Life-science labs use multichannel pipettes to fill 96-well plates, and many runs need a different reagent in each channel. We want to offer them a twelve-channel reagent reservoir in a base, for use on the bench.

1. It holds twelve separate liquids, 3 ml of each, at the 9 mm spacing of 96-well plates (ANSI/SLAS 4). Tips are up to 7 mm across inside a well and 1 mm at the end.
2. All 3 ml stay in each well at a 10° tilt.
3. At most 5 µl is left behind per well. A tip pressed on the floor must still draw.
4. It survives twelve tips pushed down with 20 N in all.
5. Whatever touches liquid is sterile, see-through and used once. No more than 15 g is thrown away per run.
6. Whatever is kept is wiped with water, 70% ethanol or dilute bleach. Use is at 4 to 40 °C, with no autoclave.
7. Standing size is at most 170 × 60 × 32 mm.
8. The base also takes our single-trough reservoirs. Their flange is 141 × 40 × 0.6 mm with 3.5 mm corners. The body below it is 120 × 28 mm at the top and 20 mm deep, with all sides leaning in 25°. Under each corner is a round spout, 7 mm wide, starting 67 and 17 mm from the centre lines and falling inward at 22°.
9. A gloved hand loads and removes it without force, using fingertips 15 mm wide. It sits without rocking.
10. If one well leaks, its 3 ml stays off the bench.
11. We expect 300,000 runs a year, sold in cases of thirty, with one base per case.
12. Cost matters greatly for what is thrown away, and moderately for what is kept.
13. We have moulding presses, a clean room, a machine shop and pad printing. Suppliers cover toolmaking, thermoforming, extrusion, die cutting, films and sterilising.

**Design reasoning**

The wells are thrown away after every run and the base is not, so I make two pieces. A thin clear insert carries all the liquid, and a sturdier base carries the insert. I keep the insert as light as I can. The base gets the stiffness, the finger access and the spill protection.

**Twelve wells in 9 mm steps**

The pitch leaves little room. Twelve separate cups would put two walls between neighbours. With 0.6 mm walls and a 0.2 mm gap, each cup is 7.6 mm wide at the mouth and about 7.2 mm at the floor after draft. A 7 mm tip then has 0.1 mm a side. One moulding with shared dividers does better. A divider is 0.7 mm at the top and drafted 0.5° on each face, so a well is 8.3 mm wide at the mouth and 7.9 mm at the floor. The tip keeps 0.45 mm a side at the tightest place.

The flange is settled by the single-trough reservoirs, which share the base: 141 × 40 mm. Inside the 40 mm I take 29 mm for the well mouth and leave the rest to rest on the base.

For the well's section I first consider a plain V from the mouth to a narrow trough, because it drains best. Even at the full 32 mm height, with wells 27 mm deep, it holds only about (29 + 3)/2 × 25.5 × 8.1 = 3.3 ml. A 10° tilt spills more than 0.5 ml of that, so the V fails. A flat floor between upright walls gives plenty of volume but holds a film: if that is 0.05 mm thick, 29 × 7.9 mm of floor keeps 11 µl.

I settle between the two. The long walls lean 20°, then two shoulders fall at 10° into a round trough of 1.5 mm radius, 23 mm below the flange's top. This holds 3.7 ml to the brim, and 3 ml stands 3 mm below it. At 10° the tilted surface cuts off a triangle of 29 × 4.8/2 = 70 mm². Over 8.25 mm that is 0.57 ml, so 3.1 ml stays in.

A tip standing on a smooth trough could seal itself. I cut grooves 0.4 mm wide and 0.2 mm deep into the floor, in three groups of a ring over a cross, joined by one lengthwise groove. A tip in the middle of the trough always has that groove running under its rim. The grooves also lead the last liquid to the tip, provided the plastic wets, so the insert gets a corona treatment. About 32 mm of groove at 0.07 mm² holds 2.2 µl.

**Hanging the insert**

The insert could stand on its underside or hang by its flange. Standing would put the load on a narrow keel under the most precise part of the wells. The single-trough reservoirs have a different depth, so they would need a second support. Hanging suits both, so the flange rests on a flat rim 26 mm above the bench. I use no clip. Nothing pulls the insert upward in use, and a snap letting go would slop twelve open wells.

A lip 2 mm high surrounds the flange with 0.3 mm of play a side. Its inner face leans out 33° to a rounded crest, so its mouth accepts the flange about 1.7 mm off centre. Below the rim is a basin whose long walls follow the wells at 0.6 mm. Its ends lean 25° and close in on the keel. The keel's end edges are rounded to 1.1 mm, which leaves 0.6 mm there too; sharp edges would touch once the insert is pushed endways. By the time the flange reaches the lip, these walls have brought the insert within 1.6 mm lengthwise and 1.4 mm across. A lip leaning only 24° would accept 1.35 mm, which is 0.2 mm too little.

The height adds up from the top of the flange: 23 mm of well, 0.2 of groove, 0.6 of wall, 0.5 of gap, 1.5 of basin floor and 0.8 to the bench. That makes 26.6 mm, and the lip brings it to 28 mm.

For the fingers, the lip sinks to the rim in the middle of each long side, and a scallop there runs about 11 mm down the skirt. It bares 18 mm of the flange's edge and 1.6 mm of its underside. Four sloping recesses in the rim's corners take the spouts of the single-trough reservoirs.

**Where 20 N goes**

The push passes through dividers and walls into the flange, then into the rim. Each long side takes 10 N over 107 mm, of which about 87 mm lies between the flutes described below, or 0.115 N/mm. There the flange bends over a lever of at most 1.3 mm: 0.115 × 1.3 / (0.6²/6) = 2.5 MPa. The base's rim is 1.5 mm thick and spans 5.4 mm to the skirt. Leaving out the 28 mm at the scallop, it sees (10/79) × 5.4 / (1.5²/6) = 1.8 MPa. The floor sees more, as each tip puts 1.67 N on it. Taken as a flat strip 3.6 mm wide and 0.6 mm thick, held by dividers 7.9 mm apart, the trough sees (1.67 × 7.9/8) / (3.6 × 0.6²/6) = 7.6 MPa. All three are small against the tens of MPa that the plastics bear.

**Moulding both pieces**

The insert is clear medical polystyrene, injection moulded in the clean room. It is cheap and transparent, and it takes irradiation. Thermoforming would be cheaper in tooling, but it cannot make a single-wall divider between wells nearly three times as deep as they are wide. Moulding asks for an even 0.6 mm wall, so I put a flute outside each divider's end, where plastic would otherwise gather. A hot tip feeds the keel under the middle divider. The longest flow is about 110 mm, or 180 times the wall, and the 0.5 mm gap under the keel leaves room for the gate's scar. Ribs 1.2 mm deep stiffen the long end tabs.

The base is white ABS. At 10,000 a year a simple two-plate mould is justified. A vacuum-formed shell would thin out in the basin and could not be relied on for 0.3 mm at the lip. It is a 1.5 mm shell, open underneath, with 3° of draft on the skirt and no slides. A bead 3 mm thick stiffens the open edge. That is twice the wall, so the gate feeds the bead directly to pack it against sinking.

No parts are bought in apart from wrapping. The insert is moulded, leak-tested, corona treated, wrapped and irradiated. Thirty are packed with one base. The user stands the base on the bench and lowers an insert straight in.

**Checking against the brief**

1. Twelve wells, 3 ml, 9 mm pitch, 7 mm tips: met, with 3.7 ml to the brim and 0.45 mm a side.
2. Tilt of 10°: met, 3.1 ml stays.
3. Residue: to be tested. The grooves account for 2.2 µl, but film on the walls adds to it. Drawing from the floor is also to be tested.
4. 20 N: met on the stresses above, which stay under 8 MPa; a press test should confirm it, with the tips on the grooves.
5. Clear, single use and 15 g: met for the insert, at 0.11 N or 11 g, which leaves 4 g for the wrapper, still to be chosen and weighed. Sterility is to be validated.
6. Wiping and 4 to 40 °C: met for temperature, as both plastics soften only above about 80 °C. Repeated wiping of the ABS is to be tested.
7. Size: met, 152 × 51 × 28 mm over the bead and lip.
8. Single-trough reservoirs: met on the sizes given. Their flange has the same 0.3 mm of play, the basin opens 130 × 31 mm round their 120 × 28 mm body and is over 22 mm deep under its 20 mm, and the recesses are 9 mm wide for 7 mm spouts.
9. Handling: finger access is met, with 16 mm of edge and 1.3 mm of underside still bare when the insert is pushed to the far side. Loading without force is not yet met for an insert lowered both off centre and skewed, as explained below. Sitting without rocking is to be tested on the first mouldings. Centred, the wells hang 0.6 mm clear of the basin and only the flange bears. Pushed sideways against the lip, they keep 0.6 − 0.3 × cos 20° = 0.32 mm. Pushed endways, the keel keeps 0.6 − 0.3 × cos 25° = 0.33 mm, and the ribs under the end tabs keep 0.27 mm. A basin only 0.3 mm off the wells and keel would leave them just 0.02 and 0.03 mm, which moulding tolerances can use up.
10. Leak: met. With the insert in place, the two end pockets of the closed basin hold about 6 ml.
11. Volume: met by one mould for each piece. Even at a slow 30 s a shot, 300,000 inserts take 2,500 of the year's 8,760 hours, and the bases far less.
12. Cost: not costed. The insert has to be priced before release, with its treatment, wrapper and irradiation, and then the base.
13. Shop: met for moulding in house and sterilising outside. Corona treatment is not among the means listed, so it needs a treater or a new supplier.

Two weak spots stay open. Liquid spilled on top of the flange can run off at the scallops, where there is no lip. The insert's flange needs a raised edge there, which isn't in the model yet. An insert lowered both off centre and skewed can catch a corner on the lip and need a nudge. Loading should take no force, so the lip's mouth must widen at the corners, and the base with it.

design.py (build123d, millimetres) builds the pieces and their assembly, and ends with product, the parts list, where each made piece names the folder of its shop programs. Its other words: bodies: what moves as one, the first standing still; joints: a tree, each at 0 in the pose drawn; loose: taken away before the rest moves; stops: copies that meet at the end of a range; order: each copy with the way it comes from, and how far; show: about six seconds of the product at work; carries: the load of its use; yearly: how many are made in a year; spec: the ratings, loads, sizes and flows of such a product; fills: oil, gas, sand, potting or vacuum in a vessel, not drawn.

FILE: design.py
from math import cos, radians, tan

from build123d import *


# Insert: z = 0 is the top of its flange
FLANGE_L, FLANGE_W, FLANGE_R = 141, 40, 3.5
SKIN, ROOT_R = 0.6, 0.25  # wall, and the small blend of both pieces
WELLS, PITCH = 12, 9  # pitch 9: the tips of 8- and 12-channel pipettes
WELL_W, WELL_R = 29, 1.5
WELL_LEAN = 20  # 3.7 ml to the brim: 3 ml stand 3 mm under it, and stay in at a tilt of 10 degrees
DIVIDER = 0.7  # its round crest is all the lead-in that it has room for
DIVIDER_DRAFT = 0.5
FLUTE_R = 1  # a flute behind each end of a divider keeps the wall even
WELL_DEPTH, TROUGH_R = 23, 1.5  # round trough that gathers the last liquid
STEP_DEPTH, STEP_SLOPE, BLEND = 22.3, 10, 0.5  # two steps that drain into it
GROOVE_W, GROOVE_DEPTH, GROOVE_DRAFT = 0.4, 0.2, 15  # grooves that keep a tip from sealing on the floor
KEEL_R = TROUGH_R + GROOVE_DEPTH + SKIN  # the trough's outside: a full wall stays under the grooves
RINGS, RING_PITCH, RING_D = 3, 2.25, 2  # each a ring over a cross
RIBS, RIB_PITCH, RIB_SPAN = 4, 8.6, 128  # they frame three fields under each end tab
RIB_T, RIB_H, RIB_DRAFT = 0.6, 1.2, 2  # their section

# Base: z = 0 is the bench
FOOT_L, FOOT_W, FOOT_R = 152, 51, 7.5
BEAD_W, BEAD_H, BEAD_R = 1.5, 3, 1.4
HEIGHT, RIM_Z = 28, 26
WALL = 1.5  # a shell, open underneath
SKIRT_DRAFT = 3
SHOULDER_Z, SHOULDER_LEAN, SHOULDER_R = 24, 9, 25
LIP_R, LIP_GAP, LIP_RAMP = 0.25, 34, 17
LIP_LEAN = 33  # its inner face takes the flange over from the basin's walls and leads it home
SEAT_R, EDGE_R = 3, 0.4
SCALLOP_R, SCALLOP_Y, SCALLOP_LEAN = 28, 18.4, 23
BASIN_L, BASIN_R = 130.8, 3.5
BASIN_END_LEAN = 25  # the ends close in on the insert's keel and centre it lengthwise
BASIN_DEPTH, BASIN_SLOPE, BASIN_BLEND = 23.1, 12, 1  # closed V floor, which keeps a spill
RECESS_X, RECESS_Y = 68, 17.8  # tip of a corner recess, for the spouts of single-trough inserts
RECESS_R, RECESS_L, RECESS_SLOPE = 4.5, 13, 22

PLAY = 0.3  # flange to lip, each side
HANG = 0.6  # wells to basin: half of it is left when the flange lies against the lip
SEAT_Z = RIM_Z + SKIN
LIFT = 26


def slope(angle):
    return tan(radians(angle))


def across(thickness, angle):
    """A leaning wall's thickness, measured square to the axis that it leans from."""
    return thickness / cos(radians(angle))


def vee(grow, depth, floor_slope):
    """Corners of a section with a well's leaning walls and a V floor, grown outward; its mouth is at 0."""
    y, z = WELL_W / 2 + across(grow, WELL_LEAN), depth + across(grow, floor_slope)
    knee = (y - z * slope(WELL_LEAN)) / (1 - slope(WELL_LEAN) * slope(floor_slope))
    knee_z = knee * slope(floor_slope) - z
    return [(0, -z), (knee, knee_z), (y, 0), (-y, 0), (-knee, knee_z)]


def tub(section, length, end_lean, corner, blend):
    """A section between two leaning ends, rounded at its corners and round its floor."""
    with BuildPart() as body:
        extrude(section, length / 2, both=True)
        for side in (1, -1):
            split(bisect_by=Plane((side * length / 2, 0, 0), z_dir=(side, 0, -slope(end_lean))), keep=Keep.BOTTOM)
        fillet([e for e in body.edges() if e.bounding_box().size.Z > WELL_DEPTH / 2], corner)
        fillet(body.edges().filter_by(Axis.X).group_by(Axis.Z)[-2], blend)
    return body.part


def stepped(wall, length):
    """A well with two steps and a round trough, grown by wall."""
    with BuildSketch(Plane.YZ) as section:
        Polygon(vee(wall, STEP_DEPTH, STEP_SLOPE), align=None)
        with Locations((0, TROUGH_R - WELL_DEPTH)):
            Circle(KEEL_R if wall else TROUGH_R)
        fillet(section.vertices().group_by(Axis.Y)[-3], BLEND)
    return tub(section.sketch, length + 2 * wall, DIVIDER_DRAFT, WELL_R + wall, BLEND + wall)


def well():
    """The room of one well, with the drafted grooves in its floor."""
    trough = Axis((0, 0, TROUGH_R - WELL_DEPTH), (1, 0, 0))
    ring_r = (RING_D - GROOVE_W) / 2
    flank = [(GROOVE_W / 2 + z * slope(GROOVE_DRAFT), z - WELL_DEPTH) for z in (-2 * GROOVE_DEPTH, TROUGH_R / 2)]
    groove = Polygon(*flank, *[(-x, z) for x, z in flank[::-1]], align=None)
    with BuildPart() as group:
        revolve(Plane.XZ * Pos(ring_r, 0) * groove, Axis.Z)
        revolve(Plane.XZ * groove, trough)
    with BuildPart() as grooves:
        with GridLocations(RING_PITCH, 0, RINGS, 1):
            add(group.part)
        extrude(Plane.YZ * groove, (RINGS - 1) * RING_PITCH / 2 + ring_r, both=True)
        with Locations(trough.position):
            Cylinder(TROUGH_R + GROOVE_DEPTH, PITCH, rotation=(0, 90, 0), mode=Mode.INTERSECT)
    return stepped(0, PITCH - DIVIDER) + grooves.part


def flutes():
    """The flutes in the outside of the leaning walls, one wall deep."""
    down = Plane((0, WELL_W / 2, 0), x_dir=(1, 0, 0), z_dir=(0, slope(WELL_LEAN), 1))
    with BuildPart() as body:
        with BuildSketch(down):
            with Locations((0, FLUTE_R)), GridLocations(PITCH, 0, WELLS - 1, 1):
                Circle(FLUTE_R)
        extrude(amount=-across(WELL_DEPTH + SKIN, WELL_LEAN))
        split(bisect_by=Plane.XY.offset(-SKIN), keep=Keep.BOTTOM)
        mirror(about=Plane.XZ)
    return body.part


def make_insert():
    room, hollows = well(), flutes()
    with BuildPart() as insert:
        # Flange with a round edge for the fingers, and the fluted block of wells under it
        with BuildSketch():
            RectangleRounded(FLANGE_L, FLANGE_W, FLANGE_R)
        extrude(amount=-SKIN)
        fillet(insert.edges().filter_by(Plane.XY), ROOT_R)
        add(stepped(SKIN, WELLS * PITCH - DIVIDER))
        fillet(insert.faces().filter_by(Axis.Z).sort_by(Axis.Z)[0].inner_wires().edges(), ROOT_R)
        add(hollows, mode=Mode.SUBTRACT)
        # Ribs under the end tabs
        with BuildSketch(Plane.XY.offset(-SKIN)):
            with GridLocations(0, RIB_PITCH, 1, RIBS):
                Rectangle(RIB_SPAN, RIB_T)
        extrude(amount=-RIB_H, taper=RIB_DRAFT)
        with BuildSketch(Plane.XY.offset(-SKIN)):
            with GridLocations(RIB_SPAN - RIB_T, 0, 2, 1):
                Rectangle(RIB_T, (RIBS - 1) * RIB_PITCH + RIB_T)
        extrude(amount=-RIB_H, taper=RIB_DRAFT)
        # Wells, with rounded mouths
        with GridLocations(PITCH, 0, WELLS, 1):
            add(room, mode=Mode.SUBTRACT)
        fillet(insert.faces().sort_by(Axis.Z)[-1].inner_wires().edges(), ROOT_R)
    return insert.part


def basin(wall):
    """The basin with its four corner recesses, grown by wall."""
    with BuildSketch(Plane.YZ) as section:
        Polygon(vee(SKIN + HANG + wall, BASIN_DEPTH, BASIN_SLOPE), align=None)
        fillet(section.vertices().sort_by(Axis.Y)[0], BASIN_BLEND + wall)
    hollow = tub(section.sketch, BASIN_L + 2 * across(wall, BASIN_END_LEAN), BASIN_END_LEAN, BASIN_R + wall, BASIN_BLEND + wall)
    down = Plane((RECESS_X, RECESS_Y, RIM_Z), x_dir=(1, -1, 0), z_dir=(-1, -1, -2 ** 0.5 * slope(RECESS_SLOPE)))
    with BuildPart() as body:
        with BuildSketch(down):
            with Locations((0, RECESS_R)):
                Circle(RECESS_R + wall)
        extrude(amount=RECESS_L, both=True)
        mirror(about=Plane.XZ)
        mirror(about=Plane.YZ)
        add(Pos(0, 0, SEAT_Z) * hollow)
        split(bisect_by=Plane.XY.offset(RIM_Z), keep=Keep.BOTTOM)
    return body.part


def scallops(wall):
    """The two finger scallops, grown by wall."""
    lean = Plane((0, SCALLOP_Y, RIM_Z), x_dir=(1, 0, 0), z_dir=(0, -slope(SCALLOP_LEAN), 1))
    with BuildPart() as body:
        with BuildSketch(lean):
            with Locations((0, SCALLOP_R)):
                Circle(SCALLOP_R + wall)
        extrude(amount=HEIGHT / 2, both=True)
        mirror(about=Plane.XZ)
    return body.part


def underside():
    """The room under the base, between skirt and basin."""
    inset = BEAD_W + WALL
    with BuildPart() as room:
        with BuildSketch():
            RectangleRounded(FOOT_L - 2 * inset, FOOT_W - 2 * inset, FOOT_R - inset)
        extrude(amount=RIM_Z - WALL, taper=SKIRT_DRAFT)
        add([basin(WALL), scallops(WALL)], mode=Mode.SUBTRACT)
        fillet(room.edges().group_by(Axis.Z)[-1], ROOT_R)
    return room.part


def make_base():
    hollow, room, dents = basin(0), underside(), scallops(0)
    lip_x = LIP_GAP / 2 + LIP_RAMP
    with BuildPart() as base:
        # Skirt, curving in at the top
        with BuildSketch():
            RectangleRounded(FOOT_L - 2 * BEAD_W, FOOT_W - 2 * BEAD_W, FOOT_R - BEAD_W)
        extrude(amount=SHOULDER_Z, taper=SKIRT_DRAFT)
        extrude(base.faces().sort_by(Axis.Z)[-1], HEIGHT - SHOULDER_Z, taper=SHOULDER_LEAN)
        fillet(base.edges().filter_by_position(Axis.Z, SHOULDER_Z - 0.1, SHOULDER_Z + 0.1), SHOULDER_R)
        # Foot bead
        with BuildSketch():
            RectangleRounded(FOOT_L, FOOT_W, FOOT_R)
        extrude(amount=BEAD_H)
        fillet([e for f in base.faces().filter_by(Axis.Z).sort_by(Axis.Z)[:2] for e in f.outer_wire().edges()], BEAD_R)
        fillet(base.faces().filter_by(Axis.Z).sort_by(Axis.Z)[1].inner_wires().edges(), ROOT_R)
        # The top sinks to the rim toward the middle
        with BuildSketch(Plane.XZ):
            with BuildLine():
                TangentArc((lip_x, HEIGHT), (LIP_GAP / 2, RIM_Z), tangent=(-1, 0))
                Polyline((LIP_GAP / 2, RIM_Z), (0, RIM_Z), (0, HEIGHT + 1), (lip_x, HEIGHT + 1), (lip_x, HEIGHT))
            make_face()
            mirror(about=Plane.YZ)
        extrude(amount=FOOT_W, both=True, mode=Mode.SUBTRACT)
        fillet([e for e in base.edges() if e.center().Z > RIM_Z - 0.1 and abs(e.center().Y) > FLANGE_W / 2], LIP_R)
        # Seat for the flange, which leaves the lip standing round it
        with BuildSketch(Plane.XY.offset(RIM_Z)):
            RectangleRounded(FLANGE_L + 2 * PLAY, FLANGE_W + 2 * PLAY, SEAT_R)
        extrude(amount=HEIGHT - RIM_Z, taper=-LIP_LEAN, mode=Mode.SUBTRACT)
        fillet(base.edges(Select.LAST).group_by(Axis.Z)[-1].filter_by(Axis.X), LIP_R)
        # Finger scallops
        add(dents, mode=Mode.SUBTRACT)
        fillet(base.faces(Select.LAST).filter_by(GeomType.CYLINDER).filter_by_position(Axis.X, -1, 1).sort_by(Axis.Z)[:2].edges(), EDGE_R)
        # Basin and open underside
        add(hollow, mode=Mode.SUBTRACT)
        rim = base.faces().filter_by(Axis.Z).filter_by_position(Axis.Z, RIM_Z - 0.1, RIM_Z + 0.1)[0]
        fillet(rim.inner_wires().edges(), EDGE_R)
        add(room, mode=Mode.SUBTRACT)
    return base.part


if __name__ == "__main__":
    assembly = Compound(children=[
        Location((0, 0, 0)) * make_base(),  # Base-1
        Location((0, 0, SEAT_Z)) * make_insert(),  # Insert-1
    ])

PINCH = [0, -FLANGE_W / 2, RIM_Z + SKIN / 2]  # the flange's edge over a scallop
SKIRT = [FOOT_L / 4, BEAD_W + HEIGHT / 2 * slope(SKIRT_DRAFT) - FOOT_W / 2, HEIGHT / 2]
FLOOR = [PITCH / 2, 0, SEAT_Z - WELL_DEPTH]
INSERT_N, BASE_N, LIQUID_N = 0.11, 0.33, 0.35  # weights


def weighed(act, start, end, newtons, **how):
    """An act in which the hand feels weight alone."""
    return {"act": act, "from": start, "to": end, "by": ["weight"], "curve": [[start, newtons], [end, newtons]], "source": "worked", **how}


def dipped(act, by, curve):
    """An act with pipette tips in the wells: their push on the insert, by their depth under the flange."""
    return {"act": act, "mate": "tip 200", "from": curve[0][0], "to": curve[-1][0], "grip": "Insert-1", "at": FLOOR, "hold": "Base-1",
            "by": by, "curve": curve, "source": "worked"}


product = {
    "name": "Twelve-well reagent reservoir in base",
    "yearly": 300000,
    "pieces": {
        "Base": {"folder": "base", "material": "ABS", "finish": "white plastic"},  # glossy outside, satin in the basin
        "Insert": {"folder": "insert", "material": "PS medical", "finish": "clear"},  # also corona treated, wrapped and irradiated after moulding
    },
    "bodies": {"base": ["Base-1"], "insert": ["Insert-1"]},
    "joints": [{"name": "lift", "type": "slide", "on": "base", "moves": "insert", "at": [0, 0, RIM_Z], "axis": [0, 0, 1],
                "range": [0, LIFT], "loose": True}],  # the insert only lies there, and is free once it is above the lip
    "stops": [{"joint": "lift", "at": 0, "between": ["Insert-1", "Base-1"]}],
    "order": [{"put": ["Base-1"]}, {"put": ["Insert-1"], "from": [0, 0, 1], "travel": LIFT}],
    "show": [{"move": {"lift": LIFT}, "seconds": 2.5}, {"move": {"lift": LIFT}, "seconds": 1}, {"move": {"lift": 0}, "seconds": 2.5}],
    "fills": [{"in": "Insert-1", "of": "water", "litres": WELLS * 0.003}],  # twelve separate reagents of up to 3 ml each
    "carries": [{"on": ["Insert-1"], "newtons": 20}],  # twelve tips pressed on the floor
    "spec": {
        "size": [FOOT_L, FOOT_W, HEIGHT],
        "mates": [["Insert-1", "pitch 9"]],
        "wetted": ["Insert-1"],
        "meets": ["water", "ethanol", "bleach"],  # ethanol and bleach as diluted for wiping the base; no autoclave
        "range_c": [4, 40],
        "acts": [
            weighed("set empty base on the bench", 30, 0, -BASE_N, mate="bench", grip="Base-1", at=SKIRT),
            weighed("lower empty insert into base", LIFT, 0, -INSERT_N, joint="lift", grip="Insert-1", at=PINCH, hold="Base-1"),
            dipped("fill a well with one tip", [], [[0, 0], [WELL_DEPTH / 2, 0]]),
            dipped("lower twelve tips to the floor and draw", ["tips meeting the floor"], [[0, 0], [WELL_DEPTH - 0.1, 0], [WELL_DEPTH, 3]]),
            dipped("withdraw the tips over the lip", [], [[WELL_DEPTH, 0], [SEAT_Z - HEIGHT, 0]]),
            weighed("lift", 0, 50, BASE_N + INSERT_N + LIQUID_N, mate="bench", grip="Base-1", at=SKIRT),
            weighed("lift filled insert out of base", 0, LIFT, INSERT_N + LIQUID_N, joint="lift", grip="Insert-1", at=PINCH, hold="Base-1"),
        ],
    },
}
